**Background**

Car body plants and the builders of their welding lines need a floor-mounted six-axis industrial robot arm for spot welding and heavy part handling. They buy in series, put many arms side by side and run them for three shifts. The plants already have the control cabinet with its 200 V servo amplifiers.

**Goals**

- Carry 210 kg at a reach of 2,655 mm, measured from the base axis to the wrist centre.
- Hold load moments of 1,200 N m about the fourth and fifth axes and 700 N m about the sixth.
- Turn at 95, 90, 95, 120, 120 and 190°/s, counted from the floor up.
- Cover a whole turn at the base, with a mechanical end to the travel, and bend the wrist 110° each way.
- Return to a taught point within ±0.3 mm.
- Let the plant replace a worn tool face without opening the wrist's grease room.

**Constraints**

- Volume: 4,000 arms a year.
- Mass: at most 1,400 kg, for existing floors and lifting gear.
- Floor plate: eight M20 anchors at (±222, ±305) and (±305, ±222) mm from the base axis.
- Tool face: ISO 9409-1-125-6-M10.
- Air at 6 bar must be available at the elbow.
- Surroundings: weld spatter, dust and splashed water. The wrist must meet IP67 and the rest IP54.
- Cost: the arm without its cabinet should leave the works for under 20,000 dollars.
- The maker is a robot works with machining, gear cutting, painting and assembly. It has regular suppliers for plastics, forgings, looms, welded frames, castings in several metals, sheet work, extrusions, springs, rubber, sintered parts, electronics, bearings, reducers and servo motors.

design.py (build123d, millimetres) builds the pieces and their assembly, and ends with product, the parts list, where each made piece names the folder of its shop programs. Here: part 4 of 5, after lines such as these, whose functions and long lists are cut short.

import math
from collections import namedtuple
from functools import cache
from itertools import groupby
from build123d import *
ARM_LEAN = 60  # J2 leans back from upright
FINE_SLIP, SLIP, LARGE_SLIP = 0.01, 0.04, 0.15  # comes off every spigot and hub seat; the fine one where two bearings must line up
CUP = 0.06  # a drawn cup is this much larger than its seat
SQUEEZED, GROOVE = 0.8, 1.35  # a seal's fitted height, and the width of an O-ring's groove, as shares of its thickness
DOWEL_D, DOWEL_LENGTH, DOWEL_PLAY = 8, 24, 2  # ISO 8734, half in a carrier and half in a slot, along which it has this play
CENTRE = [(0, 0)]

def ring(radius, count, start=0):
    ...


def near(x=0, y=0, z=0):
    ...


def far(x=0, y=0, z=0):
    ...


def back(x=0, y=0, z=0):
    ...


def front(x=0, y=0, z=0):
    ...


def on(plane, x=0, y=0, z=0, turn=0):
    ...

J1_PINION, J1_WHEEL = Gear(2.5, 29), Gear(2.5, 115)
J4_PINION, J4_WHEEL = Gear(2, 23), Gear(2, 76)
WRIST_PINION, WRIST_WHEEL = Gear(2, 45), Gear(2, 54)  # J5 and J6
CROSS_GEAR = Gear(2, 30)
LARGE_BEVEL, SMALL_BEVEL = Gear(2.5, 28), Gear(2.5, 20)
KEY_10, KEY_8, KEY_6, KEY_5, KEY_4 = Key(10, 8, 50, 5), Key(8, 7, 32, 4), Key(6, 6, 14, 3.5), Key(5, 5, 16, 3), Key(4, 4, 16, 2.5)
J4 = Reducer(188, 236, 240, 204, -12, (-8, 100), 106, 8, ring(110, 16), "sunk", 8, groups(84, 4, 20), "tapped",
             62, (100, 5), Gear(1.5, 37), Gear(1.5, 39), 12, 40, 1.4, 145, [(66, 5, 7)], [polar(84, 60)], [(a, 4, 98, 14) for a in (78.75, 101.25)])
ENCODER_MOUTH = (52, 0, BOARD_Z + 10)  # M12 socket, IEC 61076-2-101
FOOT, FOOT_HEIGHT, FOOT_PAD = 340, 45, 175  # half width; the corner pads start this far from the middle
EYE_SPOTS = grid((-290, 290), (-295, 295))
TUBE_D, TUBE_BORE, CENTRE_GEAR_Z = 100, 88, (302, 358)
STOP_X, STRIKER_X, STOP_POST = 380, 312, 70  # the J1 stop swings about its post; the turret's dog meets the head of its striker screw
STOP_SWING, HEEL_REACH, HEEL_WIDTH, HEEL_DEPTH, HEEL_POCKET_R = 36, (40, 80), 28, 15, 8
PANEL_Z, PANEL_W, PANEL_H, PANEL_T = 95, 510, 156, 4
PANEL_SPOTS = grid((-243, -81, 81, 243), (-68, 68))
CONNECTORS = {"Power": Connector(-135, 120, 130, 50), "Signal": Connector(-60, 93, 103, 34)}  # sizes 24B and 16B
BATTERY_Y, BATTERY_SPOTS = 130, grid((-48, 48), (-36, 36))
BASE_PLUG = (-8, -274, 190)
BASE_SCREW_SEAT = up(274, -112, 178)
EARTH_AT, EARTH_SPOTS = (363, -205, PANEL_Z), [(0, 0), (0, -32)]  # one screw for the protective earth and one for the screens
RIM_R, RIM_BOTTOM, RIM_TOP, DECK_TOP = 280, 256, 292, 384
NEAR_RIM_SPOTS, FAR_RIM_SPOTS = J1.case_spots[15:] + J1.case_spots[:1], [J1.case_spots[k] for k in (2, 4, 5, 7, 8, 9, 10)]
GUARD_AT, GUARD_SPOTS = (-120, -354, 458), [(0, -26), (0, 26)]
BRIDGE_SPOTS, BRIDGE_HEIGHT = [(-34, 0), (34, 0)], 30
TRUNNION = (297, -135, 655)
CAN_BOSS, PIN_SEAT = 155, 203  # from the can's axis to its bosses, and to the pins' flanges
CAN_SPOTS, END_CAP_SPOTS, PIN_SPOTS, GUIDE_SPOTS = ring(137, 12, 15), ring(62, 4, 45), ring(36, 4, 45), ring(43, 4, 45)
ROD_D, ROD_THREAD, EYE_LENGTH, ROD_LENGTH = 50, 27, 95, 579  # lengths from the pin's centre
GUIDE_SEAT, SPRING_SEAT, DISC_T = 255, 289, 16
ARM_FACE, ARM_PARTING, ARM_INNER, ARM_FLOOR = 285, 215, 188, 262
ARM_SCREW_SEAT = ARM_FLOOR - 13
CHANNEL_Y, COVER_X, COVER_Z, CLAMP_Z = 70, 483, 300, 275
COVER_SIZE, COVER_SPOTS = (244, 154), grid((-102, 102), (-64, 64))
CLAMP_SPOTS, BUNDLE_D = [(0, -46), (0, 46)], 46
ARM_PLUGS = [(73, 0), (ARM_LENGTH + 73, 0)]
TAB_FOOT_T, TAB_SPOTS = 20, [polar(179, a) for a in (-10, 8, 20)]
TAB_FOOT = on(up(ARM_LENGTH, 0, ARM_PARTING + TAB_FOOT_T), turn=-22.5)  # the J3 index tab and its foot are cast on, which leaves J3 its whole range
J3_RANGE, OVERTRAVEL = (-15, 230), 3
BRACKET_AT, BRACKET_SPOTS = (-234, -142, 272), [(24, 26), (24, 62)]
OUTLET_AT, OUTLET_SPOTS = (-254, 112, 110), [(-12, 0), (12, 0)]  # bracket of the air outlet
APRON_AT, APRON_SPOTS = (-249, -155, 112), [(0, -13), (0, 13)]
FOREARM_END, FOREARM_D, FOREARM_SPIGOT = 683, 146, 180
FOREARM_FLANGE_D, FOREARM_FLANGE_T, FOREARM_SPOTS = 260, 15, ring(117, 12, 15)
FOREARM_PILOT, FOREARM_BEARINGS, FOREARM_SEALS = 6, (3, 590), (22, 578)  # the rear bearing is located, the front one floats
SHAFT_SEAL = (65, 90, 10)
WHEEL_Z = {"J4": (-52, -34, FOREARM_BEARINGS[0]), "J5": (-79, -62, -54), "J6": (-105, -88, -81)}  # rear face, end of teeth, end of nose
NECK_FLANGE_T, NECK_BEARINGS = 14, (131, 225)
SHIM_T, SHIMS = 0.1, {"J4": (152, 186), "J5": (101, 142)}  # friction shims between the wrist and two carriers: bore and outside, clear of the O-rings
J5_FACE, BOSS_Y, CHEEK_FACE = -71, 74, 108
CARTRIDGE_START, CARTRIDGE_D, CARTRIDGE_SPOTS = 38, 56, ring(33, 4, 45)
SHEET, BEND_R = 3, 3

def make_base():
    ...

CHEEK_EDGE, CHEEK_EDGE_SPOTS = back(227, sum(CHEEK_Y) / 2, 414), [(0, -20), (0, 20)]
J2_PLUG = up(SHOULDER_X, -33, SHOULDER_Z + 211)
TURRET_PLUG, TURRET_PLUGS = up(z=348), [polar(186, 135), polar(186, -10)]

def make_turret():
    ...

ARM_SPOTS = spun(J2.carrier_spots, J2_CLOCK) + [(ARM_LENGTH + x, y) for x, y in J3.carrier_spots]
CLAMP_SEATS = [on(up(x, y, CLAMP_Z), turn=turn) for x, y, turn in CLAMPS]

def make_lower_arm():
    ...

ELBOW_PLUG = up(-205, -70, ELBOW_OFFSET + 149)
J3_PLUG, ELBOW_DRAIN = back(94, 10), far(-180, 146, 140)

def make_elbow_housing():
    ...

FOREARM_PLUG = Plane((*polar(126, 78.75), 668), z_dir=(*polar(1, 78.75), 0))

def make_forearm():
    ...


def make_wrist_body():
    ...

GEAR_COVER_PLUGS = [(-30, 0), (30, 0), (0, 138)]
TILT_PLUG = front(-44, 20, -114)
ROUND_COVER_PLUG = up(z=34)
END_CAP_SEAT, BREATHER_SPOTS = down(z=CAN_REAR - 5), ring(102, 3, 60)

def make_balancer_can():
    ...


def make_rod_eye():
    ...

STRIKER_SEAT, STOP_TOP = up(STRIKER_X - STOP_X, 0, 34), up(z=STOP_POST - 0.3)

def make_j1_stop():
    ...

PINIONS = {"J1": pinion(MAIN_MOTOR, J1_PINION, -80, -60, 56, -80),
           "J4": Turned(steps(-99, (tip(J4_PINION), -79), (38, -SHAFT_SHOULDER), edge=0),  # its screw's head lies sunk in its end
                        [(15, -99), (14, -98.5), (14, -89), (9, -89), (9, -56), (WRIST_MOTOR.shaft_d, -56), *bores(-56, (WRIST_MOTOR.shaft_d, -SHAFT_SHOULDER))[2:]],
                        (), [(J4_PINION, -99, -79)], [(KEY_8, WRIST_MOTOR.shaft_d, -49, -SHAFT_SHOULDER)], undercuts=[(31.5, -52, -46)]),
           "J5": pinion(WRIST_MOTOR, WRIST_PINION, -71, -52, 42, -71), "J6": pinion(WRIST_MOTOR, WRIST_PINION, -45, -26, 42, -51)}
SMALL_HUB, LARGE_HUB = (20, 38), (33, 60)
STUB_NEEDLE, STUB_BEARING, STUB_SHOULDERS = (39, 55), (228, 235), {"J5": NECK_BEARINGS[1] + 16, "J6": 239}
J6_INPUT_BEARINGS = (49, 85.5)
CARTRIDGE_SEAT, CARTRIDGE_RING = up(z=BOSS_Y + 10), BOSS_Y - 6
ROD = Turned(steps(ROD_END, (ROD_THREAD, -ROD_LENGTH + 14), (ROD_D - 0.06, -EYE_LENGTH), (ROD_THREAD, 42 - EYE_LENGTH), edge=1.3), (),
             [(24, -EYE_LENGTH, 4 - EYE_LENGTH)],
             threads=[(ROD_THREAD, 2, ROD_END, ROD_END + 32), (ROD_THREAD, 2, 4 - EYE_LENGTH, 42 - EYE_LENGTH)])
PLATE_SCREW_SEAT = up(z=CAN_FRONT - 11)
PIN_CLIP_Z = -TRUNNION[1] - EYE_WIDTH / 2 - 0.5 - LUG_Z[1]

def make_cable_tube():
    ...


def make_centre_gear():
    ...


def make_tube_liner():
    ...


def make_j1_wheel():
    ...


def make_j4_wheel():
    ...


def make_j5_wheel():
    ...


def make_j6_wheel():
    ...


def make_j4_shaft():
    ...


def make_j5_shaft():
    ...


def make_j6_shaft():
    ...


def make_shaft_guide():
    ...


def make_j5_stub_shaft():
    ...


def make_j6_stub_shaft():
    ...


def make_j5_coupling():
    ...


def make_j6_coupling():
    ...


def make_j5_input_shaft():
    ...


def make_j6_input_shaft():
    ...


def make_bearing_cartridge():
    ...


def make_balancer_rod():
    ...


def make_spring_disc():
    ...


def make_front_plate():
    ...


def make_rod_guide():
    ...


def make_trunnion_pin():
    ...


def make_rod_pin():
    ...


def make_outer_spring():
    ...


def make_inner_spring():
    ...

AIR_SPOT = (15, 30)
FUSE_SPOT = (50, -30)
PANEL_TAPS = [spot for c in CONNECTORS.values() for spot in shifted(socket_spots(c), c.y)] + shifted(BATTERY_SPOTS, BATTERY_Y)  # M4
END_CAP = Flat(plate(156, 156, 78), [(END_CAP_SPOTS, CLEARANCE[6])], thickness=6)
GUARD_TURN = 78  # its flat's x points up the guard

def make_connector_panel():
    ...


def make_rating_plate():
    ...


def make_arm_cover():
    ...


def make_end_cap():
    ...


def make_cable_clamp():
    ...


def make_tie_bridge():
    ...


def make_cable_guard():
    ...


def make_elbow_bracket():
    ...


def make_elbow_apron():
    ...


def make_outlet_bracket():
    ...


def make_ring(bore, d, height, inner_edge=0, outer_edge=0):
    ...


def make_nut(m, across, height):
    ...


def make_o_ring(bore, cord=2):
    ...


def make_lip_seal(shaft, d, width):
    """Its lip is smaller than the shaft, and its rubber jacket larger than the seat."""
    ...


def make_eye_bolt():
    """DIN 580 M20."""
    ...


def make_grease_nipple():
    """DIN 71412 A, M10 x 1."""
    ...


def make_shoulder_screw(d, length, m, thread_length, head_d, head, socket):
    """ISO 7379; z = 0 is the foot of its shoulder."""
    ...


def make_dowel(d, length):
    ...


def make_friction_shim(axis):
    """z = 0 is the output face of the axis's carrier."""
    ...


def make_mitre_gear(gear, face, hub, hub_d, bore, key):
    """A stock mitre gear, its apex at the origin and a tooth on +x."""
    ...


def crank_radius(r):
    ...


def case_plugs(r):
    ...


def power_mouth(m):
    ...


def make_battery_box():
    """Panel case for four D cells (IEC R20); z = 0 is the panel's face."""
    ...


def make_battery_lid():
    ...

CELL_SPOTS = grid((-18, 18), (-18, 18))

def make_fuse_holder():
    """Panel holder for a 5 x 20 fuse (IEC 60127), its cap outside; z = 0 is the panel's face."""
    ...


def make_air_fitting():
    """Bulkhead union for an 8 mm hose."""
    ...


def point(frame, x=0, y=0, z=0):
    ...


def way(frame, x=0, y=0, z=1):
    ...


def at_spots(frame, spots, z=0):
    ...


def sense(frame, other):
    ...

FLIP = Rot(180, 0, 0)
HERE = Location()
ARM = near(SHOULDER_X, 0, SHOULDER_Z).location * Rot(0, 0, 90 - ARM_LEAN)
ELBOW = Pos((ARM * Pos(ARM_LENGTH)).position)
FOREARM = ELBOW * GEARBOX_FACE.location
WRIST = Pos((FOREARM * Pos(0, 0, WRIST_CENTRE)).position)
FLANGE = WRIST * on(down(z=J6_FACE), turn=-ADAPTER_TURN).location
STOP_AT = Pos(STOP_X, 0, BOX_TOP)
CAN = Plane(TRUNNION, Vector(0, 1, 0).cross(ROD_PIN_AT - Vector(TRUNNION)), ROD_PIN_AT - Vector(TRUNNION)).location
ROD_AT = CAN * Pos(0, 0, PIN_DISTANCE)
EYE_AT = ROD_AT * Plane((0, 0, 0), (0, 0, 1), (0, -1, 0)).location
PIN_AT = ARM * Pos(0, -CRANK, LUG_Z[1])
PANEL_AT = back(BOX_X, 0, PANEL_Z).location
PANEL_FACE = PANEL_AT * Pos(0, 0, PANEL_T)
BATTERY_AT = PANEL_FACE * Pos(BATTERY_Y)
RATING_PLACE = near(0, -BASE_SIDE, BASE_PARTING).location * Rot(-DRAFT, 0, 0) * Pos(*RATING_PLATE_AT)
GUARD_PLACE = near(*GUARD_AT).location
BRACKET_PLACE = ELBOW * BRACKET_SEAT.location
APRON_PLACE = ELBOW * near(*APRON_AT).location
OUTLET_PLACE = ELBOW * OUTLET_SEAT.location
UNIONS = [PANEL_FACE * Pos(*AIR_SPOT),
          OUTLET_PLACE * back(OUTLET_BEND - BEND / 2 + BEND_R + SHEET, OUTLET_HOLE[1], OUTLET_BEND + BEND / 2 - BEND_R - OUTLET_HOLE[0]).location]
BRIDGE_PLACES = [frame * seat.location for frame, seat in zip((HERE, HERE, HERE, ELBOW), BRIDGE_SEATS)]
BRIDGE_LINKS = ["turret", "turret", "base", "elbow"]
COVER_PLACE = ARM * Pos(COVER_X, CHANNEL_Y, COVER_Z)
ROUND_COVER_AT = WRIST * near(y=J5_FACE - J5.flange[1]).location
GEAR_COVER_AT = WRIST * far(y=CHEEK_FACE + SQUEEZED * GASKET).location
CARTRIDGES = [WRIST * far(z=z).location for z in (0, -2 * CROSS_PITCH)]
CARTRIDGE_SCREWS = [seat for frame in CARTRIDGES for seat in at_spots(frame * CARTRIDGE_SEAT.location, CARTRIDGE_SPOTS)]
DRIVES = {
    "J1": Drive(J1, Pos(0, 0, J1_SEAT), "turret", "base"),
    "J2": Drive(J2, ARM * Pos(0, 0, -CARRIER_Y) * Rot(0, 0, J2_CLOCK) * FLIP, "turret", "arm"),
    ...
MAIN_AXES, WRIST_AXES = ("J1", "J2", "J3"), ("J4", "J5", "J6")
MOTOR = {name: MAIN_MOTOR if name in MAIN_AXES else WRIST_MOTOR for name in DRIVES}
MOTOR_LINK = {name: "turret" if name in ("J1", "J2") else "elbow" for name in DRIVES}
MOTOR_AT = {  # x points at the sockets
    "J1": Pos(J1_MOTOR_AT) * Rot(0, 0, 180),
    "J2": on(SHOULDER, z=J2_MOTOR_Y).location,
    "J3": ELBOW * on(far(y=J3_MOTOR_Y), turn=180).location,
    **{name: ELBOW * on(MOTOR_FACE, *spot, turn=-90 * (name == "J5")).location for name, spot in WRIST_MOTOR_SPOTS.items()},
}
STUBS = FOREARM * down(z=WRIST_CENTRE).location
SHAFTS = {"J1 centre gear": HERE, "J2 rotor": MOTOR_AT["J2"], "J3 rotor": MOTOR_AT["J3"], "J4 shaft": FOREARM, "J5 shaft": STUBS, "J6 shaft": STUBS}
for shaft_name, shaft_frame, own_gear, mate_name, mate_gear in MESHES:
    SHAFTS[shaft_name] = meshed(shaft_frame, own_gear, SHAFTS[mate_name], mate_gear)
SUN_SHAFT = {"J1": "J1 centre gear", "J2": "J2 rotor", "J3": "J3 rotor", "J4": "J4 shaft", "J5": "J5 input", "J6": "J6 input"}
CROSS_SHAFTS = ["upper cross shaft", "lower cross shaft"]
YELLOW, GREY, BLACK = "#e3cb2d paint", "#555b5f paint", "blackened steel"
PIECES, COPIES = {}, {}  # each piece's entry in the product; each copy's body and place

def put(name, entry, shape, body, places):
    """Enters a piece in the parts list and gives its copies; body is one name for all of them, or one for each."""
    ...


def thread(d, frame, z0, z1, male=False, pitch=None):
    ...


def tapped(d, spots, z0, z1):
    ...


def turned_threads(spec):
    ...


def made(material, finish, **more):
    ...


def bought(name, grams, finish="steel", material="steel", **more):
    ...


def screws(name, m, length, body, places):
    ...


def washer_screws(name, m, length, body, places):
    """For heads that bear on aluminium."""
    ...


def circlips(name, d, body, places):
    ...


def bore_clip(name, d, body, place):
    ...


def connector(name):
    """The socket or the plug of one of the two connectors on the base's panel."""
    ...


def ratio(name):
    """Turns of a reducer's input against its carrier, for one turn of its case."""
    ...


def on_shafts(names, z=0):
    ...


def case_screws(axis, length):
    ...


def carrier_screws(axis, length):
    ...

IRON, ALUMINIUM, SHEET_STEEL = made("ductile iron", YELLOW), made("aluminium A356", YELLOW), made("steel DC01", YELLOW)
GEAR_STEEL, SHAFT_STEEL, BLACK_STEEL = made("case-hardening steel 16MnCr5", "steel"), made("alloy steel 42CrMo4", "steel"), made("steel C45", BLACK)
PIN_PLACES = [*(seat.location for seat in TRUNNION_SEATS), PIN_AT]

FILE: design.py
PLUGS = [("base", near(*BASE_PLUG).location), *[("arm", p) for p in at_spots(ARM, ARM_PLUGS, ARM_FLOOR + 11)], ("elbow", ELBOW * ELBOW_PLUG.location),
         ("tilt", ROUND_COVER_AT * ROUND_COVER_PLUG.location), *[("tilt", p) for p in at_spots(GEAR_COVER_AT, GEAR_COVER_PLUGS, 37)],
         ("turret", J2_PLUG.location), ("elbow", ELBOW * J3_PLUG.location), *[("turret", p) for p in at_spots(TURRET_PLUG.location, TURRET_PLUGS)],
         ("elbow", ELBOW * ELBOW_DRAIN.location), ("elbow", FOREARM * FOREARM_PLUG.location), ("tilt", WRIST * TILT_PLUG.location)]
CASE_PLUGS = [(case, frame * plane.location) for r, frame, case, _ in DRIVES.values() for plane in case_plugs(r)]
PLUG_THREAD = [thread(10, HERE, -8, 0, True, 1)]
M12_SOCKET = "shielded circular connector M12 A, 8 pins, angled, for boards, nickel-plated brass shell, with sealing collar, 30 V, 2 A"
CONNECTOR_LABELS = {
    "Power": "heavy-duty connector, size 24B, earthed frame of six crimp modules (three of 4 x 40 A for 6 mm2, two of 6 x 16 A, one of 12 x 10 A), M40 gland",
    "Signal": "heavy-duty connector, size 16B, insert of 40 crimp contacts, 10 A, shield frame with screen clamps, M25 EMC gland"}

LARGE_MITRES, SMALL_MITRES = ["J5 shaft", "J5 input"], ["J6 shaft", *CROSS_SHAFTS, "J6 input"]


def pinion_end(axis, washer=0):
    return SHAFTS[f"{axis} rotor"] * Pos(0, 0, PINIONS[axis].outside[0][1] - washer) * FLIP


# ======================================================================== Motion

def hinge(name, parent, child, frame, **more):
    return {"name": name, "type": "hinge", "on": parent, "moves": child, "at": point(frame), "axis": way(frame), **more}


# The controller ends every range. Stops meet 2 degrees past each limit of J1, 3 behind and 5 ahead of those of J2, and 3 past those of J3.
AXES = {
    "J1": hinge("J1", "base", "turret", DRIVES["J1"].frame * Pos(0, 0, 50), range=[-180, 180]),
    "J2": hinge("J2", "turret", "arm", DRIVES["J2"].frame * Pos(0, 0, 75) * FLIP, range=[ARM_LEAN - 60, ARM_LEAN + 76]),
    # Only the last 12 degrees of J3 need the arm off its rear limit, so that the elbow clears the balancer
    "J3": hinge("J3", "arm", "elbow", DRIVES["J3"].frame * Pos(0, 0, 64), range=list(J3_RANGE), after={"J2": 10}),
    "J4": hinge("J4", "elbow", "wrist", DRIVES["J4"].frame * Pos(0, 0, 53) * FLIP, range=[-360, 360]),
    "J5": hinge("J5", "wrist", "tilt", WRIST * far().location, range=[90 - 125, 90 + 125]),
    "J6": hinge("J6", "tilt", "flange", FLANGE, range=[-360, 360]),
}
SUN_COPY = {"J1": "Centre gear-1", "J2": "Input gear-1", "J3": "Input gear-2", "J4": "J4 shaft-1", "J5": "J5 input shaft-1", "J6": "J6 input shaft-1"}
SHAFT_SEATS = {"J1 centre gear": ("base", 330), **{f"{a} rotor": (MOTOR_LINK[a], 8) for a in (*MAIN_AXES, "J4")}, "J4 shaft": ("elbow", 3),
               "J5 rotor by J4": ("elbow", 8), "J5 rotor": ("J5 rotor by J4", 8), "J5 shaft": ("wrist", 139), "J5 input": ("wrist", 68),
               "J6 rotor by J4": ("elbow", 8), "J6 rotor by J5": ("J6 rotor by J4", 198), "J6 rotor": ("J6 rotor by J5", 198),
               "J6 shaft by J5": ("wrist", 231), "J6 shaft": ("J6 shaft by J5", 231),
               "upper cross shaft": ("tilt", 42), "idler": ("tilt", 114), "lower cross shaft": ("tilt", 42), "J6 input": ("tilt", 53)}


def case_sense(axis):
    """Turns of a reducer's case against its carrier, for one turn of the axis."""
    drive, joint = DRIVES[axis], AXES[axis]
    return round(Vector(joint["axis"]).dot(Vector(way(drive.frame)))) * (1 if joint["moves"] == drive.case else -1)


def couple(follows, drive, turns, between, **more):
    return {"follows": follows, "drive": drive, "ratio": turns, "between": between, **more}


def geared(follows, gear, drive, drive_gear, between, **shares):
    """A pair of gears. Each share names an axis that also turns the driving gear: by which hinge, and which way."""
    turns = sense(SHAFTS[follows], SHAFTS[drive]) * drive_gear.teeth / gear.teeth
    return [couple(follows, drive, turns, between), *[couple(f"{follows} by {axis}", joint, turns * sign, between) for axis, (joint, sign) in shares.items()]]


def joints():
    found = list(AXES.values())
    found += [hinge("stop swing", "base", "stop", STOP_AT * Pos(0, 0, STOP_POST / 2), range=[-STOP_SWING, STOP_SWING]),
              hinge("can swing", "turret", "can", far(*TRUNNION).location, range=[-2, 46]),
              {"name": "rod stroke", "type": "slide", "on": "can", "moves": "rod", "at": point(CAN, z=GUIDE_SEAT), "axis": way(CAN), "range": [-150, 77]}]
    # The centre gear and the discs have no stops: their ranges are the turns that their axis gives them
    limits = {"J1 centre gear": {"range": sorted(ratio("J1") * end for end in AXES["J1"]["range"])}}
    found += [hinge(name, link, name, SHAFTS[name.partition(" by ")[0]] * Pos(0, 0, z), **limits.get(name, {})) for name, (link, z) in SHAFT_SEATS.items()]
    for axis, (r, frame, _, carrier) in DRIVES.items():
        cranks = at_spots(frame, ring(crank_radius(r), 3))
        found += [hinge(f"{axis} crank {k}", carrier, f"{axis} crank {k}", crank * Pos(0, 0, 0.85 * r.length)) for k, crank in enumerate(cranks, 1)]
        turns = sorted(-r.pins * case_sense(axis) * end for end in AXES[axis]["range"])
        found += [hinge(f"{axis} disc {k}", f"{axis} crank 1", f"{axis} disc {k}", cranks[0] * Pos(0, side * r.throw, (0.5 - 0.1 * side) * r.length), range=turns)
                  for k, side in ((1, 1), (2, -1))]
    return found


def couples():
    found = []
    for axis, (r, frame, _, carrier) in DRIVES.items():
        output = f"{axis} reducer {'carrier' if AXES[axis]['moves'] == carrier else 'case'}-1"
        found.append(couple(f"{axis} crank 1", axis, r.pins * case_sense(axis), [f"{axis} cycloid disc-1", output], unit=True))
        found += [couple(f"{axis} crank {k}", f"{axis} crank 1", 1, [f"{axis} crank-{k}", f"{axis} cycloid disc-1"], unit=True) for k in (2, 3)]
        found += [couple(f"{axis} disc {k}", f"{axis} crank 1", -1, [f"{axis} cycloid disc-{k}", f"{axis} crank-1"], unit=True) for k in (1, 2)]
        sun = SUN_SHAFT[axis]
        turns = (ratio(axis) - (SHAFT_SEATS[sun][0] != carrier)) / r.pins * round(Vector(way(frame)).dot(Vector(way(SHAFTS[sun]))))
        found.append(couple(sun, f"{axis} crank 1", turns, [SUN_COPY[axis], f"{axis} spur gear-1"]))
    return found + [
        couple("J1 rotor", "J1 centre gear", -J1_WHEEL.teeth / J1_PINION.teeth * (1 - 1 / ratio("J1")), ["J1 pinion-1", "J1 wheel-1"]),
        *geared("J4 rotor", J4_PINION, "J4 shaft", J4_WHEEL, ["J4 pinion-1", "J4 wheel-1"]),
        *geared("J5 shaft", LARGE_BEVEL, "J5 input", LARGE_BEVEL, ["Large mitre gear-1", "Large mitre gear-2"]),
        *geared("J5 rotor", WRIST_PINION, "J5 shaft", WRIST_WHEEL, ["J5 pinion-1", "J5 wheel-1"], J4=("J4", -1)),
        *geared("lower cross shaft", SMALL_BEVEL, "J6 input", SMALL_BEVEL, ["Small mitre gear-3", "Small mitre gear-4"]),
        *geared("idler", CROSS_GEAR, "lower cross shaft", CROSS_GEAR, ["Idler gear-1", "Cross gear-2"]),
        *geared("upper cross shaft", CROSS_GEAR, "idler", CROSS_GEAR, ["Cross gear-1", "Idler gear-1"]),
        *geared("J6 shaft", SMALL_BEVEL, "upper cross shaft", SMALL_BEVEL, ["Small mitre gear-1", "Small mitre gear-2"], J5=("J5", 1)),
        *geared("J6 rotor", WRIST_PINION, "J6 shaft", WRIST_WHEEL, ["J6 pinion-1", "J6 wheel-1"], J4=("J4", -1), J5=("J6 shaft by J5", 1)),
    ]


# ======================================================================== Order of assembly

def every(piece, first=1, last=None):
    return [name for name in COPIES if name.rpartition("-")[0] == piece][first - 1:last]


def step(names, source=None, travel=None):
    """Copies that come from a direction; +1 or -1 stands for their own z axis."""
    names = [names] if isinstance(names, str) else names
    if source is None:
        return {"put": names}
    return {"put": names, "from": way(COPIES[names[0]][1], z=source) if source in (1, -1) else list(source), "travel": travel}


def screwed(piece, first=1, last=None, travel=120):
    return step(every(piece, first, last), 1, travel)


def from_beside(piece, frame):
    """A ring of screws behind a wider end: each comes in from its own side."""
    def outward(name):
        spot = (frame.inverse() * COPIES[name][1]).position
        return [100 * v for v in way(frame, spot.X, spot.Y, 0)]

    return [{"put": [name], "path": [[45 * v for v in way(COPIES[name][1])], outward(name)]} for name in every(piece)]


def group(name, *steps_of_group):
    return {"group": name, "steps": list(steps_of_group)}


def bearing(number, k=1):
    return [f"Bearing {number} inner ring-{k}", f"Bearing {number} outer ring-{k}"]


def reducer_unit(axis):
    return [n for n in COPIES if PIECES[n.rpartition("-")[0]].get("bought") == PIECES[f"{axis} reducer case"]["bought"]]


def motor_copy(axis, part, more=0):
    return f"{'Main' if axis in MAIN_AXES else 'Wrist'} motor {part}-{(int(axis[1]) - 1) % 3 + 1 + more}"


def motor_steps(axis):
    """A motor gets its encoder and its pinion on the bench, and then goes into its pilot."""
    n = int(axis[1])
    k = (n - 1) % 3 + 1
    if axis in PINIONS:
        washers = {"J1": ["J1 pinion washer-1"], "J4": []}.get(axis, [f"Wrist pinion washer-{k - 1}"])
        gear = [step(f"{axis} pinion-1", -1, 100), *[step(washer, 1, 20) for washer in washers], step(f"{axis} pinion screw-1", 1, 80)]
    else:
        gear = [step(f"Input gear-{n - 1}", -1, 100), step(f"Input gear screw-{n - 1}", 1, 80)]
    unit = [motor_copy(axis, part) for part in ("housing", "stator", "rotor", "brake", "bearing", "O-ring")] + [motor_copy(axis, "bearing", 3)]
    return [group(f"{axis} encoder", step(f"Encoder board-{n}"), step([f"Encoder socket-{n}", f"Socket collar-{n}"], 1, 30)),
            group(f"{axis} motor", step(unit), step(f"Magnet holder-{n}", 1, 20), step(f"Encoder magnet-{n}", 1, 20),
                  step(f"Cap gasket-{n}", 1, 20), step(f"@{axis} encoder", way(MOTOR_AT[axis]), 30),
                  screwed("Board screw", 3 * n - 2, 3 * n), step(f"Encoder cap-{n}", 1, 50), screwed("Encoder cap screw", 4 * n - 3, 4 * n), *gear),
            step(f"@{axis} motor", way(MOTOR_AT[axis]), 400), screwed(f"{'Main' if axis in MAIN_AXES else 'Wrist'} motor screw", 4 * k - 3, 4 * k, 300)]


def cartridge_group(k):
    """All that is pressed onto a cross shaft goes on under the bench press, with the shaft's other end on its table.
    The cartridge goes on before the mitre gear, while a ring anvil still reaches the first bearing's outer ring."""
    return group(f"cartridge {k}", step(f"Cross shaft-{k}"), step(bearing(6002, 2 * k - 1), -1, 40), step(f"Bearing cartridge-{k}", 1, 120),
                 step(bearing(6002, 2 * k), 1, 50), step(f"Key 4x16-{2 * k}", 1, 50), step(f"Small mitre gear-{k + 1}", -1, 40),
                 step(f"Key 4x16-{2 * k + 1}", 1, 50), step(f"Cartridge O-ring-{k}", -1, 60))


ABOVE, BELOW, NEAR, FAR, AHEAD, BEHIND = (0, 0, 1), (0, 0, -1), (0, -1, 0), (0, 1, 0), (-1, 0, 0), (1, 0, 0)

def order():
    # Plain screws are of class 12.9. Those in turning parts, the idler's, the striker, and the rod's eye and nut go in with thread locker;
    # grease plugs and the forearm's screws with thread sealant.
    return [
        step("Base-1"), step("Tie bridge-3", 1, 200), screwed("Bridge screw", 5, 6, 200), screwed("Eye bolt"),
        step("Cable tube-1", 1, 60), step("Tube liner-1", 1, 240), step(reducer_unit("J1"), ABOVE, 220), screwed("J1 carrier screw"),
        group("centre gear", step("Centre gear-1"), step(bearing(6820, 1), -1, 30), step(bearing(6820, 2), 1, 30), step("Key 8x32-2", 1, 30),
              step("J1 wheel-1", 1, 50)),
        step("@centre gear", ABOVE, 100), step("Circlip 100-1", 1, 40),
        group("turret", step("Turret-1"), step("Tube seal-1", -1, 140)), step("@turret", ABOVE, 160), screwed("J1 case screw", travel=160),
        step(every("Tie bridge", 1, 2), 1, 60), screwed("Bridge screw", 1, 4), screwed("Grease plug", 11, 12), *motor_steps("J1"),
        step(reducer_unit("J2"), NEAR, 320), screwed("J2 case screw"), step("Lower arm-1", NEAR, 260), screwed("Arm screw", 1, 30), *motor_steps("J2"),
        # A press holds the springs until the front plate is screwed to the can; the disc then rests on its seat there. A jack, screwed to the three
        # breathers, pushes the rod out through the open rear until the rod pin enters its eye. The end cap goes on after the jack has come off.
        group("rod", step("Rod eye-1"), step("Eye bearing-1", 1, 40), step("Eye bearing-2", 1, 40), step("Balancer rod-1", -1, 60)),
        group("spring pack", step("Front plate-1"), step("Rod guide-1", 1, 220), screwed("Guide screw"), step("@rod", way(CAN), 420), step("Inner spring-1", 1, 400),
              step("Outer spring-1", 1, 400), step("Spring disc-1", -1, 90), step("Rod nut-1", 1, 50)),
        group("balancer", step("Balancer can-1"), step("Trunnion bearing-1", 1, 40), step("Trunnion bearing-2", 1, 40), step("@spring pack", way(CAN), 400),
              screwed("Front plate screw")),
        step("@balancer", way(CAN, z=-1), 800), step("Trunnion pin-1", 1, 90), step("Trunnion pin-2", 1, 90), step("Rod pin-1", 1, 240),
        {"put": ["Circlip 50-1"], "path": [[0, 8, 0], [50, 0, -60]]}, *[screwed("Pin screw", k, k + 3) for k in (1, 5, 9)],
        step("End cap-1", 1, 20), screwed("End cap screw"),
        group("elbow", step("Elbow housing-1"), step(reducer_unit("J3"), NEAR, 160), screwed("J3 case screw"), step("Elbow apron-1", 1, 20), screwed("Apron screw"),
              step("Tie bridge-4", 1, 60), screwed("Bridge screw", 7)),
        step("@elbow", FAR, 120), screwed("Arm screw", 31, 60), *motor_steps("J3"),
        group("inner shaft", step("J6 shaft-1"), step("Shaft guide-1", -1, 520)),
        group("forearm", step("Forearm-1"), step("Forearm O-ring-1", -1, 20), step("J4 shaft-1", -1, 720), step("Shaft seal-1", -1, 110),
              step(bearing(6012, 1), -1, 90), step("Bore circlip 95-1", 1, 80), step("Shaft seal-2", 1, 130), step(bearing(6012, 2), 1, 120), step("Circlip 60-2", 1, 100),
              step("Key 8x32-1", 1, 120), step("J4 wheel-1", -1, 70), step("Circlip 60-1", 1, 20),
              step("J5 shaft-1", -1, 900), step(bearing(6807), -1, 50), step("Bore circlip 47-1", 1, 50),
              step("Key 6x14-1", 1, 120), step("J5 wheel-1", -1, 40), step("Circlip 35-1", 1, 20),
              step("@inner shaft", BEHIND, 950), step(bearing(6802, 1), -1, 50), step("Bore circlip 24-1", 1, 50),
              step("Key 5x16-1", 1, 130), step("J6 wheel-1", -1, 40), step("Circlip 15-1", 1, 20)),
        step("@forearm", AHEAD, 130), *from_beside("Forearm screw", FOREARM), step(reducer_unit("J4"), AHEAD, 200), screwed("J4 case screw", travel=160),
        step("Wrist dowel-1", AHEAD, 30), step("J4 shim-1", AHEAD, 30), step("J6 coupling-1", AHEAD, 80), step("J5 coupling-1", AHEAD, 90), *[s for axis in WRIST_AXES for s in motor_steps(axis)],
        group("J6 stub", step("J6 stub shaft-1"), step(bearing(6902), 1, 50), step("Circlip 15-3", 1, 40)),
        group("wrist shafts", step("J5 stub shaft-1"), step(bearing(6010, 1), -1, 130), step(bearing(6010, 2), 1, 70), step("Stub bearing-1", -1, 30),
              step("Key 6x14-2", 1, 40), step("Large mitre gear-1", -1, 50), step("@J6 stub", BEHIND, 280), step("Bore circlip 28-1", 1, 60),
              step("Key 4x16-1", 1, 8), step("Small mitre gear-1", -1, 40)),
        # The J5 spline enters its coupling first, then that of J6; each stub is turned by its mitre gear until the teeth find their gaps.
        group("wrist", step("Wrist body-1"), step("@wrist shafts", BEHIND, 240)), step("@wrist", AHEAD, 90), *from_beside("Wrist screw", FOREARM),
        group("J5 input", step("J5 input shaft-1"), step(bearing(6010, 3), -1, 60), step("Key 6x14-3", 1, 40), step("Large mitre gear-2", -1, 50),
              step(bearing(6805), 1, 50)),
        step("Tilt housing-1", AHEAD, 200), step("@J5 input", NEAR, 130),
        group("J5 reducer", step(reducer_unit("J5")), step("Wrist dowel-2", FAR, 30), step("J5 shim-1", FAR, 30)), step("@J5 reducer", NEAR, 130), screwed("J5 carrier screw"),
        cartridge_group(1), cartridge_group(2), step("@cartridge 1", FAR, 110), step("@cartridge 2", FAR, 110), screwed("Sealing washer"), screwed("Cartridge screw"),
        # The tilt housing has play on the J5 case, so that its far bearing centres it before the round cover's screws clamp it.
        step("Tilt seal-1", 1, 50), step(bearing(6816), 1, 40), step("Round cover-1", 1, 50), screwed("Round cover screw"),
        step(every("Cross gear"), 1, 40), step(every("Cross gear washer"), 1, 20), screwed("Cross gear nut"), step("Idler washer-1", 1, 40),
        group("idler", step("Idler gear-1"), step(bearing(6001, 1), -1, 30), step("Idler spacer-1", 1, 30), step(bearing(6001, 2), 1, 30)),
        step("@idler", FAR, 40), screwed("Idler screw"),
        step("Cover gasket-1", 1, 50), step("Gear cover-1", 1, 50), screwed("Gear cover screw"),
        # The 6302 is pressed onto the bare input shaft, and goes into the carrier under a sleeve on its outer ring; the spur gears, which cover it, follow.
        # The 6002, under a sleeve on both rings, and the mitre gear are pressed on with the shaft's other end on the anvil.
        group("J6 input", step("J6 input shaft-1"), step(bearing(6302), 1, 60)),
        group("J6 reducer", step([name for name in reducer_unit("J6") if name not in every("J6 spur gear")]), step("@J6 input", ABOVE, 70),
              step(every("J6 spur gear"), ABOVE, 30), step(bearing(6002, 5), 1, 30),
              step("Circlip 15-2", 1, 30), step("Key 4x16-6", 1, 30), step("Small mitre gear-4", -1, 40)),
        step("@J6 reducer", BELOW, 60), screwed("J6 case screw"),
        group("tool flange", step("Tool flange-1"), step("Tool dowel-1", 1, 30)), step("@tool flange", BELOW, 30), screwed("Flange screw"),
        group("tool adapter", step("Tool adapter-1"), step("Tool dowel-2", 1, 30)), step("@tool adapter", BELOW, 60), screwed("Adapter screw"),
        *[step(name, 1, 30) for name in every("Grease plug", 1, 10) + every("Grease plug", 13) + every("Reducer plug") + every("Grease nipple")],
        group("stop", step("J1 stop-1"), screwed("Striker screw")), step("@stop", ABOVE, 30), screwed("Stop post screw"),
        group("panel", step("Connector panel-1"), *[step([f"{kind} socket-1", f"{kind} plug-1"], 1, 30) for kind in CONNECTORS],
              step("Battery case-1", 1, 80), screwed("Socket screw"),
              step(every("Cell"), 1, 80), step("Battery lid-1", 1, 20), screwed("Battery lid screw"), step("Air union-1", 1, 40), step("Union nut-1", 1, 30),
              step("Fuse holder-1", 1, 50), step("Fuse holder nut-1", 1, 40)),
        group("air outlet", step("Outlet bracket-1"), step("Air union-2", 1, 40), step("Union nut-2", 1, 30)),
        step("@air outlet", AHEAD, 60), screwed("Outlet screw"),
        step("Cable guard-1", 1, 100), screwed("Guard screw"), step("Elbow bracket-1", 1, 60), screwed("Bracket screw"),
        # The harness is laid, tied and earthed through the base's open rear, and wired to the panel before that is shut.
        step(every("Earth washer"), 1, 90), screwed("Earth screw"), step("@panel", BEHIND, 90), screwed("Panel screw"),
        step(every("Cable clamp"), 1, 70), screwed("Clamp screw"), step("Arm cover-1", 1, 40), screwed("Arm cover screw"),
        screwed("Blanking screw", 1, 2, 60), screwed("Blanking screw", 3, 5, 60), screwed("Blanking screw", 6, 6, 30), step("Rating plate-1", 1, 20),
    ]


# ======================================================================== Wiring

# Rails, all from the cabinet through the base's two sockets. Power socket: for each motor U, V, W and earth from its own servo amplifier
# (200 V; at stall torque 24 A for J1 to J3, 13 A for J4 to J6), 90 V DC, 0.4 A from the brake relay, and an earth for the base's own screw.
# Signal socket: for each encoder 5 V, 0.1 A and an RS-485 pair to that amplifier. The four cells give 6 V to the turn counters, through a
# 0.5 A fuse and two splices, with or without the cabinet. Breakers, fuses and stop buttons of amplifiers and brakes are in the cabinet.
# In the power socket J1 to J3 each have a 40 A module, J4 to J6 share the two of 16 A, and the brakes that of 10 A; the base's earth goes to its frame.
# From the base to the turret the power cores lie loose and greased in closed sleeves, which run in the tube's liner; those of J1 and J2 stay sleeved
# into the glands of their plugs. J1 twists the 335 that lie along its axis by 540 degrees a metre each way. So no encoder has a jacketed cable:
# each has three loose screened pairs, 3 across, which bear 660 degrees a metre; the loose power cores bear 930 and more.
# The screens are earthed at both ends: in the base by the shield frame of the signal socket and its wire to the earth screw, and at each motor
# by the M12 plug's shell and its pins 7 and 8, which the board joins to the motor's frame under its three screws.
PHASES = (("U", "black"), ("V", "brown"), ("W", "grey"), ("PE", "green-yellow"))
MOTOR_PINS = {"U": "1", "V": "2", "PE": "3", "BRAKE+": "4", "BRAKE-": "5", "W": "6"}  # M23 power insert, 5 + PE: its third place is the leading earth contact
SIGNAL_PAIRS = ((("+5V", "red"), ("GND", "black")), (("SD", "green"), ("SDN", "yellow")), (("+6V", "orange"), ("GND", "blue")))
J1_TWIST_Z = (50, 385)


def contact_pin(axis, core):
    return str(6 * (int(axis[1]) - 1) + core)


def power_pin(axis, core):
    """Four contacts for each motor in turn, then two for each brake."""
    before = int(axis[1]) - 1
    return str(4 * before + core if core <= 4 else 20 + 2 * before + core)


def motor_cores(axis):
    """Net, pin at the base, pin at the motor, section, colour and current of each core."""
    square, amps = (6, 24) if axis in MAIN_AXES else (2.5, 13)
    cores = [*[(net, square, colour, amps * (net != "PE")) for net, colour in PHASES], ("BRAKE+", 0.75, "red", 0.4), ("BRAKE-", 0.75, "blue", 0.4)]
    return [(f"{axis} {net}", power_pin(axis, k), MOTOR_PINS[net], *more) for k, (net, *more) in enumerate(cores, 1)]


def motor_wires(axis):
    return [*[[net, f"power.{pin}", f"jackets.{pin}" if MOTOR_LINK[axis] == "elbow" else f"{axis} motor.{k}", f"{size} mm2 PTFE flex 600 V {colour}", amps]
              for net, pin, k, size, colour, amps in motor_cores(axis)],
            ["+6V", "plus.1", f"signal.{contact_pin(axis, 5)}", "AWG24 orange", 0.01], ["GND", "minus.1", f"signal.{contact_pin(axis, 6)}", "AWG24 blue", 0.01]]


def motor_cable(axis):
    # The wrist motors' cables are 13.5 across; their diameter includes a share of the padding under the grey sleeve
    cores = motor_cores(axis)
    return {"kind": f"4x{cores[0][3]} + 2x0.75 PTFE robot cable 600 V", "d": 18 if axis in MAIN_AXES else 16, "from": "jackets", "to": f"{axis} motor",
            "cores": [[net, pin, k, f"{colour} {size} mm2", amps] for net, pin, k, size, colour, amps in cores]}


def encoder_pairs(axis):
    """S1 to S18 are the clamps of the signal socket's shield frame, one for each screen."""
    first = 3 * int(axis[1]) - 2
    return [{"kind": "2x0.14 screened twisted-pair PTFE torsion robot cable", "d": 3, "from": "signal", "to": f"{axis} encoder",
             "cores": [*[[net, contact_pin(axis, k), str(k), colour, 0.1] for k, (net, colour) in enumerate(pair, 2 * n + 1)],
                       ["SHIELD", f"S{first + n}", screen_pin, "drain"]]}
            for n, (pair, screen_pin) in enumerate(zip(SIGNAL_PAIRS, ("7", "8", "7")))]


def harness():
    def inside_panel(copy, by, x, y, z, **more):
        return {"on": copy, "by": by, "at": point(PANEL_FACE, x, y, z), "out": list(AHEAD), "row": list(ABOVE), **more}

    def bridge(k, d):
        frame = COPIES[f"Tie bridge-{k}"][1]
        return {"tie": f"Tie bridge-{k}", "at": point(frame, z=SHEET + d / 2), "along": way(frame, 1, 0, 0)}

    def covered(cover, *via):
        return {"via": list(via), "cover": cover}

    ends = {**{kind.lower(): inside_panel(f"{kind} plug-1", f"heavy-duty {places}", CONNECTORS[kind].y, 0, -12, drawn=f"{kind} socket-1", amps=amps,
                                         keyed="by its size")
               for kind, places, amps in (("Power", 40, 40), ("Signal", 40 + 18 + 1, 10))},  # contacts, screen clamps and earth terminal
            "battery": inside_panel("Battery case-1", "lead", BATTERY_Y, 0, -58), "air in": inside_panel("Air union-1", "fitting", *AIR_SPOT, -22),
            "fuse": inside_panel("Fuse holder-1", "solder", *FUSE_SPOT, -30, pitch=5),
            **{name: {"by": "splice", "at": point(PANEL_FACE, *spot), "along": list(AHEAD)} for name,
               spot in (("plus", (*FUSE_SPOT, -95)), ("minus", (BATTERY_Y, 0, -115)))},
            **{name: {"on": screw, "by": "ring M6", "at": point(COPIES[screw][1]), "out": list(FAR), "row": list(BEHIND), "after": screw}
               for name, screw in zip(("earth", "screen earth"), every("Earth screw"))},
            "jackets": {"by": "strip", "body": "turret", "at": point(COPIES["Tie bridge-1"][1], -45, 0, 22), "along": way(COPIES["Tie bridge-1"][1], -1, 0, 0)},
            "air out": {"on": "Air union-2", "by": "fitting", "at": point(UNIONS[1], z=-22), "out": list(NEAR)}}
    for k, (axis, frame) in enumerate(MOTOR_AT.items(), 1):
        ends[f"{axis} motor"] = {"on": motor_copy(axis, "housing"), "by": "M23 6", "at": point(frame, *power_mouth(MOTOR[axis])), "out": way(frame, z=-1),
                                 "keyed": "by its length", "amps": 30, "mm2": 6}  # power series, with 2 mm contacts
        ends[f"{axis} encoder"] = {"on": f"Encoder socket-{k}", "by": "M12 8", "at": point(frame * Pos(0, 0, MOTOR[axis].length), *ENCODER_MOUTH),
                                   "out": way(frame, 1, 0, 0), "keyed": "by its length"}
    for name, leaves in (("J1 motor", AHEAD), ("J3 motor", AHEAD), ("J5 motor", NEAR), ("J5 encoder", NEAR), ("J4 encoder", AHEAD), ("J6 encoder", AHEAD)):
        ends[name]["exit"] = list(leaves)
    guard, bracket = COPIES["Cable guard-1"][1], COPIES["Elbow bracket-1"][1]
    holds = {"base": bridge(3, 26), "deck": bridge(1, 24), "window": bridge(2, 16), "gearbox": bridge(4, 40),
             "guard": {"tie": "Cable guard-1", "at": point(guard, 46, 54, -40), "along": way(guard, 0, 1, 0.65)},
             "bracket": {"tie": "Elbow bracket-1", "at": point(bracket, 3, 0, 118), "along": list(FAR)},
             "fork": {"at": point(ELBOW, -213, -185, 235), "along": [0, 0.85, -0.53]},
             **{f"clamp {k}": {"by": f"Cable clamp-{k}", "at": point(ARM * seat.location, z=BUNDLE_D / 2), "along": way(ARM * seat.location, 1, 0, 0)}
                for k, seat in enumerate(CLAMP_SEATS, 1)}}
    # The runs behind the panel lie in bows, so that it can be drawn off for a hand to pass.
    runs = [covered("sleeve", "power", 495, [320, -105, 80], [260, -20, 60], [220, 80, 70], [165, 150, 100], "base"),
            covered("ties", "signal", 445, [340, -45, 75], [280, 20, 55], [235, 100, 65], [170, 155, 95], "base"),
            ["air in", 460, [320, 20, 125], [275, 70, 120], [245, 135, 115], "base"],
            ["earth", 520, [385, -130, 70], [320, -80, 45], [230, 10, 45], [175, 120, 75], "base"],
            ["screen earth", 260, [345, -140, 35], [305, -90, 50], "signal"],
            covered("sleeve", "battery", 60, "minus", 330, [250, 110, 30], "base"), covered("sleeve", "fuse", 70, "plus", 370, [220, 50, 25], "base"),
            covered("sleeve", "base", 722, [30, 135, 70], [14, 55, 22], [10, -6, J1_TWIST_Z[0]], [8, -14, 175], [0, -16, J1_TWIST_Z[1]], "deck", 46, "jackets"),
            covered("sleeve", "base", 700, [15, 150, 80], [-25, 85, 20], [-18, 28, J1_TWIST_Z[0]], [-12, 16, 175], [-5, 18, J1_TWIST_Z[1]], "window"),
            *[covered("sleeve", "window", length, end) for end, length in (("J1 motor", 243), ("J1 encoder", 345), ("J2 motor", 345), ("J2 encoder", 420))],
            covered("grey sleeve", "jackets", 245, [-46, -225, 445], [-75, -268, 472], [-118, -284, 500],
                    "guard", 640, [-275, -350, 497], [-356, -345, 555], [-323, -345, 682], [-216, -325, 792], "clamp 1",
                    568, *[point(ARM, x, CHANNEL_Y, 268) for x in (400, 600)], "clamp 2",
                    800, [557, -330, 1113], [634, -345, 1185], [560, -350, 1319], [435, -350, 1432], "bracket"),
            covered("braid", "bracket", 80, "fork", 400, point(ELBOW, -212, -122, 128), point(ELBOW, -226, -70, 32), "gearbox"),
            ["fork", 255, "J5 motor"], covered("sleeve", "fork", 360, point(ELBOW, -110, -146, 250), point(ELBOW, 30, -142, 250), "J5 encoder"),
            ["gearbox", 107, "air out"],
            *[["gearbox", length, f"{axis} motor"] for axis, length in (("J3", 182), ("J4", 415), ("J6", 295))],
            *[covered("sleeve", "gearbox", length, f"{axis} encoder") for axis, length in (("J3", 315), ("J4", 475), ("J6", 385))]]
    return {"name": "Robot", "after": "Bracket screw-2", "ends": ends, "holds": holds, "runs": runs,
            "wires": [*[wire for axis in DRIVES for wire in motor_wires(axis)], ["PE", "power.37", "earth.1", "6 mm2 PTFE flex 600 V green-yellow"],
                      ["SHIELD>PE", "signal.PE", "screen earth.1", "2.5 mm2 PTFE flex green-yellow"],
                      ["CELLS", "battery.1", "fuse.1", "AWG24 red", 0.01], ["+6V", "fuse.2", "plus.1", "AWG24 orange", 0.01],
                      ["GND", "battery.2", "minus.1", "AWG24 blue", 0.01]],
            "cables": [*map(motor_cable, ("J3", *WRIST_AXES)), *[pair for axis in DRIVES for pair in encoder_pairs(axis)],
                       {"kind": "PU air hose", "d": 8, "from": "air in", "to": "air out"}]}


if __name__ == "__main__":
    assembly = Compound(children=[
        # Base
        *put("Base", made("cast iron", GREY), make_base(), "base", HERE),  # Base
        *put("Eye bolt", bought("eye bolt DIN580 M20, 1200 kg, steel C15E", 419, GREY, threads=[thread(20, HERE, -30, 0, True)]), make_eye_bolt(), "base",
             at_spots(HERE, EYE_SPOTS, FOOT_HEIGHT)),  # Eye bolt
        *put("Rating plate", made("aluminium 5052-H32", "aluminium"), make_rating_plate(), "base", RATING_PLACE),  # Rating plate
        *put("J1 stop", made("ductile iron", "black paint"), make_j1_stop(), "stop", STOP_AT),  # J1 stop
        *screws("Striker screw", 20, 30, "stop", STOP_AT * STRIKER_SEAT.location),  # Striker screw
        *put("Stop post screw", bought("shoulder screw ISO 7379 25 x 70, M20", 440, BLACK, threads=[thread(20, HERE, -27, 0, True)]),
             make_shoulder_screw(25, STOP_POST, 20, 27, 36, 16, 12), "base", STOP_AT),  # Stop post screw
        *put("Connector panel", made("mild steel S235", GREY), make_connector_panel(), "base", PANEL_AT),  # Connector panel
        *screws("Panel screw", 6, 12, "base", at_spots(PANEL_FACE, PANEL_SPOTS)),  # Panel screw
        *connector("Power socket"),  # Power socket
        *connector("Power plug"),  # Power plug
        *connector("Signal socket"),  # Signal socket
        *connector("Signal plug"),  # Signal plug
        *put("Battery case", bought("panel case for four D cells, 6 V, with leads", 150, "black plastic", "ABS", threads=tapped(5, CENTRE, 12, -2)),
             make_battery_box(), "base", BATTERY_AT),  # Battery case
        *put("Battery lid", bought("lid of the panel case for four D cells", 35, "black plastic", "ABS"), make_battery_lid(), "base",
             BATTERY_AT),  # Battery lid
        *screws("Battery lid screw", 5, 16, "base", BATTERY_AT * Pos(0, 0, 18)),  # Battery lid screw
        *put("Cell", bought("alkaline cell LR20 (D), 1.5 V", 140), make_ring(0, 34.2, 61.5), "base", at_spots(BATTERY_AT, CELL_SPOTS, -49.5)),  # Cell
        *screws("Socket screw", 4, 8, "base", at_spots(PANEL_FACE, PANEL_TAPS, 4)),  # Socket screw
        *put("Air union", bought("push-in bulkhead union for 8 mm hose", 90, "chrome", "brass", threads=[thread(20, HERE, -22, 0, True, 1.5)]),
             make_air_fitting(), ["base", "elbow"], UNIONS),  # Air union
        *put("Union nut", bought("thin brass nut M20x1.5", 9, "chrome", "brass", threads=[thread(20, HERE, 0, 6, pitch=1.5)]), make_nut(20, 24, 6),
             ["base", "elbow"], [union * Pos(0, 0, -t) * FLIP for union, t in zip(UNIONS, (PANEL_T, SHEET))]),  # Union nut
        *put("Fuse holder", bought("panel fuse holder with a fuse 5 x 20, 0.5 A quick", 9, "black plastic", "PA6", threads=[thread(12, HERE, -12, 0, True, 1)]),
             make_fuse_holder(), "base", PANEL_FACE * Pos(*FUSE_SPOT)),  # Fuse holder
        *put("Fuse holder nut", bought("thin nylon nut M12x1", 0.5, "black plastic", "PA6", threads=[thread(12, HERE, 0, 5, pitch=1)]), make_nut(12, 16, 5),
             "base", PANEL_AT * Pos(*FUSE_SPOT) * FLIP),  # Fuse holder nut
        *put("Earth washer", bought("serrated contact washer 6.4 x 14 x 1.5", 1.3, "zinc steel"), make_ring(6.4, 14, 1.5), "base",
             at_spots(back(*EARTH_AT).location, EARTH_SPOTS)),  # Earth washer
        *screws("Earth screw", 6, 10, "base", at_spots(back(*EARTH_AT).location, EARTH_SPOTS, 1.5)),  # Earth screw
        *put("Cable tube", made("steel C45", "steel"), make_cable_tube(), "base", HERE),  # Cable tube
        *put("Centre gear", GEAR_STEEL, make_centre_gear(), "J1 centre gear", HERE),  # Centre gear
        *put("J1 wheel", GEAR_STEEL, make_j1_wheel(), "J1 centre gear", HERE),  # J1 wheel
        *put("Tube liner", made("acetal (POM)", "black plastic"), make_tube_liner(), "base", HERE),  # Tube liner
        *circlips("Circlip 100", TUBE_D, "base", Pos(0, 0, CENTRE_GEAR_Z[1])),  # Circlip 100
        *carrier_screws("J1", 100),  # J1 carrier screw
        # Turret
        *put("Turret", IRON, make_turret(), "turret", HERE),  # Turret
        *put("Tube seal", bought("radial lip seal 100 x 120 x 12", 55, "black rubber", "rubber NBR"), make_lip_seal(TUBE_D, 120, 12), "turret",
             Pos(0, 0, 366)),  # Tube seal
        *screws("J1 case screw", 12, 35, "turret", at_spots(HERE, NEAR_RIM_SPOTS + FAR_RIM_SPOTS, RIM_TOP)),  # J1 case screw
        *put("Tie bridge", SHEET_STEEL, make_tie_bridge(), BRIDGE_LINKS, [place * Pos(0, 0, BRIDGE_HEIGHT) for place in BRIDGE_PLACES]),  # Tie bridge
        *screws("Bridge screw", 6, 12, [link for link in BRIDGE_LINKS for _ in BRIDGE_SPOTS],
                [p for place in BRIDGE_PLACES for p in at_spots(place, BRIDGE_SPOTS, SHEET)]),  # Bridge screw
        *put("Cable guard", SHEET_STEEL, make_cable_guard(), "turret", GUARD_PLACE * Rot(0, 0, GUARD_TURN)),  # Cable guard
        *screws("Guard screw", 8, 16, "turret", at_spots(GUARD_PLACE, GUARD_SPOTS, SHEET)),  # Guard screw
        *case_screws("J2", 50),  # J2 case screw
        # Balancer
        *put("Balancer can", IRON, make_balancer_can(), "can", CAN),  # Balancer can
        *put("Front plate", IRON, make_front_plate(), "can", CAN),  # Front plate
        *screws("Front plate screw", 10, 35, "can", at_spots(CAN * PLATE_SCREW_SEAT.location, CAN_SPOTS)),  # Front plate screw
        *put("Rod guide", made("phosphor bronze", "bronze"), make_rod_guide(), "can", CAN),  # Rod guide
        *screws("Guide screw", 6, 20, "can", at_spots(CAN, GUIDE_SPOTS, GUIDE_SEAT + 8)),  # Guide screw
        *put("End cap", made("mild steel S235", YELLOW), make_end_cap(), "can", CAN * END_CAP_SEAT.location),  # End cap
        *screws("End cap screw", 6, 16, "can", at_spots(CAN * END_CAP_SEAT.location, END_CAP_SPOTS, END_CAP.thickness)),  # End cap screw
        *put("Trunnion bearing", bought("drawn cup needle bearing HK4020, 40 x 47 x 20", 62), make_ring(40.03, 47 + CUP, 20), "can",
             [CAN * on(side(), z=CAN_BOSS - 20).location for side in (near, far)]),  # Trunnion bearing
        *put("Trunnion pin", made("alloy steel 42CrMo4", BLACK), make_trunnion_pin(), "turret", PIN_PLACES[:2]),  # Trunnion pin
        *put("Rod pin", made("alloy steel 42CrMo4", BLACK), make_rod_pin(), "arm", PIN_AT),  # Rod pin
        *circlips("Circlip 50", 50, "arm", PIN_AT * Pos(0, 0, PIN_CLIP_Z) * FLIP),  # Circlip 50
        *screws("Pin screw", 8, 20, ["turret"] * 8 + ["arm"] * 4, [p for pin in PIN_PLACES for p in at_spots(pin, PIN_SPOTS, 6)]),  # Pin screw
        *put("Grease nipple", bought("cone-head lubricating nipple M10x1", 6.1, "zinc steel", threads=[thread(10, HERE, -5.5, 0, True, 1)]),
             make_grease_nipple(), ["turret", "turret", "arm"], [pin * Pos(0, 0, 14) for pin in PIN_PLACES]),  # Grease nipple
        *put("Balancer rod", made("alloy steel 42CrMo4", "chrome", threads=turned_threads(ROD)), make_balancer_rod(), "rod", ROD_AT),  # Balancer rod
        *put("Rod eye", made("steel C45", BLACK, threads=[thread(ROD_THREAD, front(-EYE_LENGTH).location, 0, -46, pitch=2)]), make_rod_eye(), "rod",
             EYE_AT),  # Rod eye
        *put("Eye bearing", bought("drawn cup needle bearing HK5020, 50 x 58 x 20", 70), make_ring(50.02, 58 + CUP, 20), "rod",
             [EYE_AT * side * Pos(0, 0, 1) for side in (HERE, FLIP)]),  # Eye bearing
        *put("Spring disc", made("ductile iron", "cast iron"), make_spring_disc(), "rod", ROD_AT * Pos(0, 0, -ROD_LENGTH)),  # Spring disc
        *put("Rod nut", bought("hexagon nut ISO 8673 M27x2", 165, threads=[thread(ROD_THREAD, HERE, 0, 23.8, pitch=2)]), make_nut(ROD_THREAD, 41, 23.8), "rod",
             ROD_AT * Pos(0, 0, -ROD_LENGTH - DISC_T) * FLIP),  # Rod nut
        *put("Outer spring", made("spring steel", BLACK), make_outer_spring(), "can", CAN * Pos(0, 0, SPRING_SEAT) * FLIP),  # Outer spring
        *put("Inner spring", made("spring steel", BLACK), make_inner_spring(), "can", CAN * Pos(0, 0, SPRING_SEAT) * FLIP),  # Inner spring
        # Lower arm
        *put("Lower arm", IRON, make_lower_arm(), "arm", ARM),  # Lower arm
        *screws("Arm screw", 12, 75, "arm", at_spots(ARM, ARM_SPOTS, ARM_SCREW_SEAT)),  # Arm screw
        *screws("Blanking screw", 10, 12, ["turret"] * 2 + ["arm"] * 3 + ["base"],
                [*at_spots(CHEEK_EDGE.location, CHEEK_EDGE_SPOTS), *at_spots(ARM * TAB_FOOT.location, TAB_SPOTS), BASE_SCREW_SEAT.location]),  # Blanking screw
        *put("Arm cover", SHEET_STEEL, make_arm_cover(), "arm", COVER_PLACE),  # Arm cover
        *screws("Arm cover screw", 6, 12, "arm", at_spots(COVER_PLACE, COVER_SPOTS, SHEET)),  # Arm cover screw
        *put("Cable clamp", SHEET_STEEL, make_cable_clamp(), "arm", [ARM * on(seat, z=BUNDLE_D, turn=90).location for seat in CLAMP_SEATS]),  # Cable clamp
        *screws("Clamp screw", 6, 12, "arm", [p for seat in CLAMP_SEATS for p in at_spots(ARM * seat.location, CLAMP_SPOTS, SHEET)]),  # Clamp screw
        # Elbow and forearm
        *put("Elbow housing", ALUMINIUM, make_elbow_housing(), "elbow", ELBOW),  # Elbow housing
        *case_screws("J3", 55),  # J3 case screw
        *put("Elbow bracket", SHEET_STEEL, make_elbow_bracket(), "elbow", BRACKET_PLACE * Pos(BRACKET_SPOTS[0][0])),  # Elbow bracket
        *screws("Bracket screw", 8, 16, "elbow", at_spots(BRACKET_PLACE, BRACKET_SPOTS, SHEET)),  # Bracket screw
        *put("Elbow apron", SHEET_STEEL, make_elbow_apron(), "elbow", APRON_PLACE),  # Elbow apron
        *screws("Apron screw", 6, 12, "elbow", at_spots(APRON_PLACE, APRON_SPOTS, SHEET)),  # Apron screw
        *put("Outlet bracket", SHEET_STEEL, make_outlet_bracket(), "elbow", OUTLET_PLACE),  # Outlet bracket
        *screws("Outlet screw", 6, 12, "elbow", at_spots(OUTLET_PLACE, OUTLET_SPOTS, SHEET)),  # Outlet screw
        *put("Forearm O-ring", bought("O-ring 180 x 2", 2.2, "black rubber", "rubber NBR"), make_o_ring(FOREARM_SPIGOT), "elbow",
             FOREARM * Pos(0, 0, -SQUEEZED)),  # Forearm O-ring
        *put("Forearm", ALUMINIUM, make_forearm(), "elbow", FOREARM),  # Forearm
        *washer_screws("Forearm screw", 12, 40, "elbow", at_spots(FOREARM, FOREARM_SPOTS, FOREARM_FLANGE_T)),  # Forearm screw
        *put("Shaft seal", bought("radial lip seal {} x {} x {}".format(*SHAFT_SEAL), 45, "brown rubber", "rubber FKM"), make_lip_seal(*SHAFT_SEAL), "elbow",
             [FOREARM * Pos(0, 0, z) for z in FOREARM_SEALS]),  # Shaft seal
        *bore_clip("Bore circlip 95", 95, "elbow", FOREARM * Pos(0, 0, FOREARM_BEARINGS[0]) * FLIP),  # Bore circlip 95
        *case_screws("J4", 55),  # J4 case screw
        *put("J4 shaft", SHAFT_STEEL, make_j4_shaft(), "J4 shaft", FOREARM),  # J4 shaft
        *put("J5 shaft", SHAFT_STEEL, make_j5_shaft(), "J5 shaft", FOREARM),  # J5 shaft
        *put("J6 shaft", SHAFT_STEEL, make_j6_shaft(), "J6 shaft", FOREARM),  # J6 shaft
        *put("Shaft guide", made("phosphor bronze", "bronze"), make_shaft_guide(), "J6 shaft", FOREARM),  # Shaft guide
        *put("J4 wheel", GEAR_STEEL, make_j4_wheel(), "J4 shaft", FOREARM),  # J4 wheel
        *put("J5 wheel", GEAR_STEEL, make_j5_wheel(), "J5 shaft", FOREARM),  # J5 wheel
        *put("J6 wheel", GEAR_STEEL, make_j6_wheel(), "J6 shaft", FOREARM),  # J6 wheel
        *circlips("Circlip 60", 60, "J4 shaft", [FOREARM * Pos(0, 0, WHEEL_Z["J4"][0]) * FLIP, FOREARM * Pos(0, 0, FOREARM_BEARINGS[1] + 18)]),  # Circlip 60
        *bore_clip("Bore circlip 47", 47, "J4 shaft", FOREARM * Pos(0, 0, WHEEL_Z["J5"][2]) * FLIP),  # Bore circlip 47
        *bore_clip("Bore circlip 24", 24, "J5 shaft", FOREARM * Pos(0, 0, WHEEL_Z["J6"][2]) * FLIP),  # Bore circlip 24
        *circlips("Circlip 35", 35, "J5 shaft", FOREARM * Pos(0, 0, WHEEL_Z["J5"][0]) * FLIP),  # Circlip 35

        *circlips("Circlip 15", 15, ["J6 shaft", "J6 input", "J6 shaft"], [FOREARM * Pos(0, 0, WHEEL_Z["J6"][0]) * FLIP,
                  SHAFTS["J6 input"] * Pos(0, 0, J6_INPUT_BEARINGS[1] + 9), STUBS * Pos(0, 0, STUB_BEARING[1])]),  # Circlip 15
        *put("J5 coupling", SHAFT_STEEL, make_j5_coupling(), "J5 shaft", STUBS),  # J5 coupling
        *put("J6 coupling", SHAFT_STEEL, make_j6_coupling(), "J6 shaft", STUBS),  # J6 coupling
        # Wrist
        *put("Wrist body", ALUMINIUM, make_wrist_body(), "wrist", WRIST),  # Wrist body
        *washer_screws("Wrist screw", 8, 30, "wrist", [p * FLIP for p in at_spots(DRIVES["J4"].frame, J4.carrier_spots, -NECK_FLANGE_T)]),  # Wrist screw
        *carrier_screws("J5", 100),  # J5 carrier screw
        *put("Wrist dowel", bought(f"hardened dowel pin ISO 8734 {DOWEL_D} x {DOWEL_LENGTH}", 9.4), make_dowel(DOWEL_D, DOWEL_LENGTH), "wrist",
             [p for r, frame, *_ in DRIVES.values() for p in at_spots(frame, r.dowel, -DOWEL_LENGTH / 2)]),  # Wrist dowel
        *put("J4 shim", bought("diamond-coated friction shim for J4, {} x {} x {}".format(*SHIMS["J4"], SHIM_T), 6.4), make_friction_shim("J4"), "wrist",
             DRIVES["J4"].frame),  # J4 shim
        *put("J5 shim", bought("diamond-coated friction shim for J5, {} x {} x {}".format(*SHIMS["J5"], SHIM_T), 5.4), make_friction_shim("J5"), "wrist",
             DRIVES["J5"].frame),  # J5 shim
        *put("Stub bearing", bought("drawn cup needle bearing HK1516, 15 x 21 x 16", 15), make_ring(15.02, 21 + SLIP, 16), "J5 shaft",
             STUBS * Pos(0, 0, STUB_NEEDLE[0])),  # Stub bearing
        *bore_clip("Bore circlip 28", 28, "J5 shaft", STUBS * Pos(0, 0, STUB_BEARING[1])),  # Bore circlip 28
        *put("J5 stub shaft", SHAFT_STEEL, make_j5_stub_shaft(), "J5 shaft", STUBS),  # J5 stub shaft
        *put("J6 stub shaft", GEAR_STEEL, make_j6_stub_shaft(), "J6 shaft", STUBS),  # J6 stub shaft
        *put("J5 input shaft", GEAR_STEEL, make_j5_input_shaft(), "J5 input", SHAFTS["J5 input"]),  # J5 input shaft
        *put("J6 input shaft", GEAR_STEEL, make_j6_input_shaft(), "J6 input", SHAFTS["J6 input"]),  # J6 input shaft
        *put("Large mitre gear", bought("hardened mitre gear, module 2.5, 28 teeth, bore 32", 420), make_mitre_gear(LARGE_BEVEL, 11, LARGE_HUB, 54, 32, KEY_6),
             LARGE_MITRES, on_shafts(LARGE_MITRES)),  # Large mitre gear
        *put("Small mitre gear", bought("hardened mitre gear, module 2.5, 20 teeth, bore 12", 130),
             make_mitre_gear(SMALL_BEVEL, 10, SMALL_HUB, 17.8, 12, KEY_4), SMALL_MITRES, on_shafts(SMALL_MITRES)),  # Small mitre gear
        *put("Bearing cartridge", made("steel C45", "steel"), make_bearing_cartridge(), ["wrist", "tilt"], CARTRIDGES),  # Bearing cartridge
        *put("Cartridge O-ring", bought("O-ring 52 x 2", 0.7, "black rubber", "rubber NBR"), make_o_ring(CARTRIDGE_D - 4 * SQUEEZED), ["wrist", "tilt"],
             [frame * Pos(0, 0, CARTRIDGE_RING) for frame in CARTRIDGES]),  # Cartridge O-ring
        *put("Sealing washer", bought("bonded sealing washer 5.7 x 9 x 1", 0.3), make_ring(5.7, 9, 1), ["wrist"] * 4 + ["tilt"] * 4,
             CARTRIDGE_SCREWS),  # Sealing washer
        *screws("Cartridge screw", 5, 20, ["wrist"] * 4 + ["tilt"] * 4, [seat * Pos(0, 0, 1) for seat in CARTRIDGE_SCREWS]),  # Cartridge screw
        *put("Tilt seal", bought("radial lip seal 80 x 95 x 8", 24, "black rubber", "rubber NBR"), make_lip_seal(80, 95, 8), "tilt",
             CARTRIDGES[0] * Pos(0, 0, CHEEK_FACE - 19)),  # Tilt seal
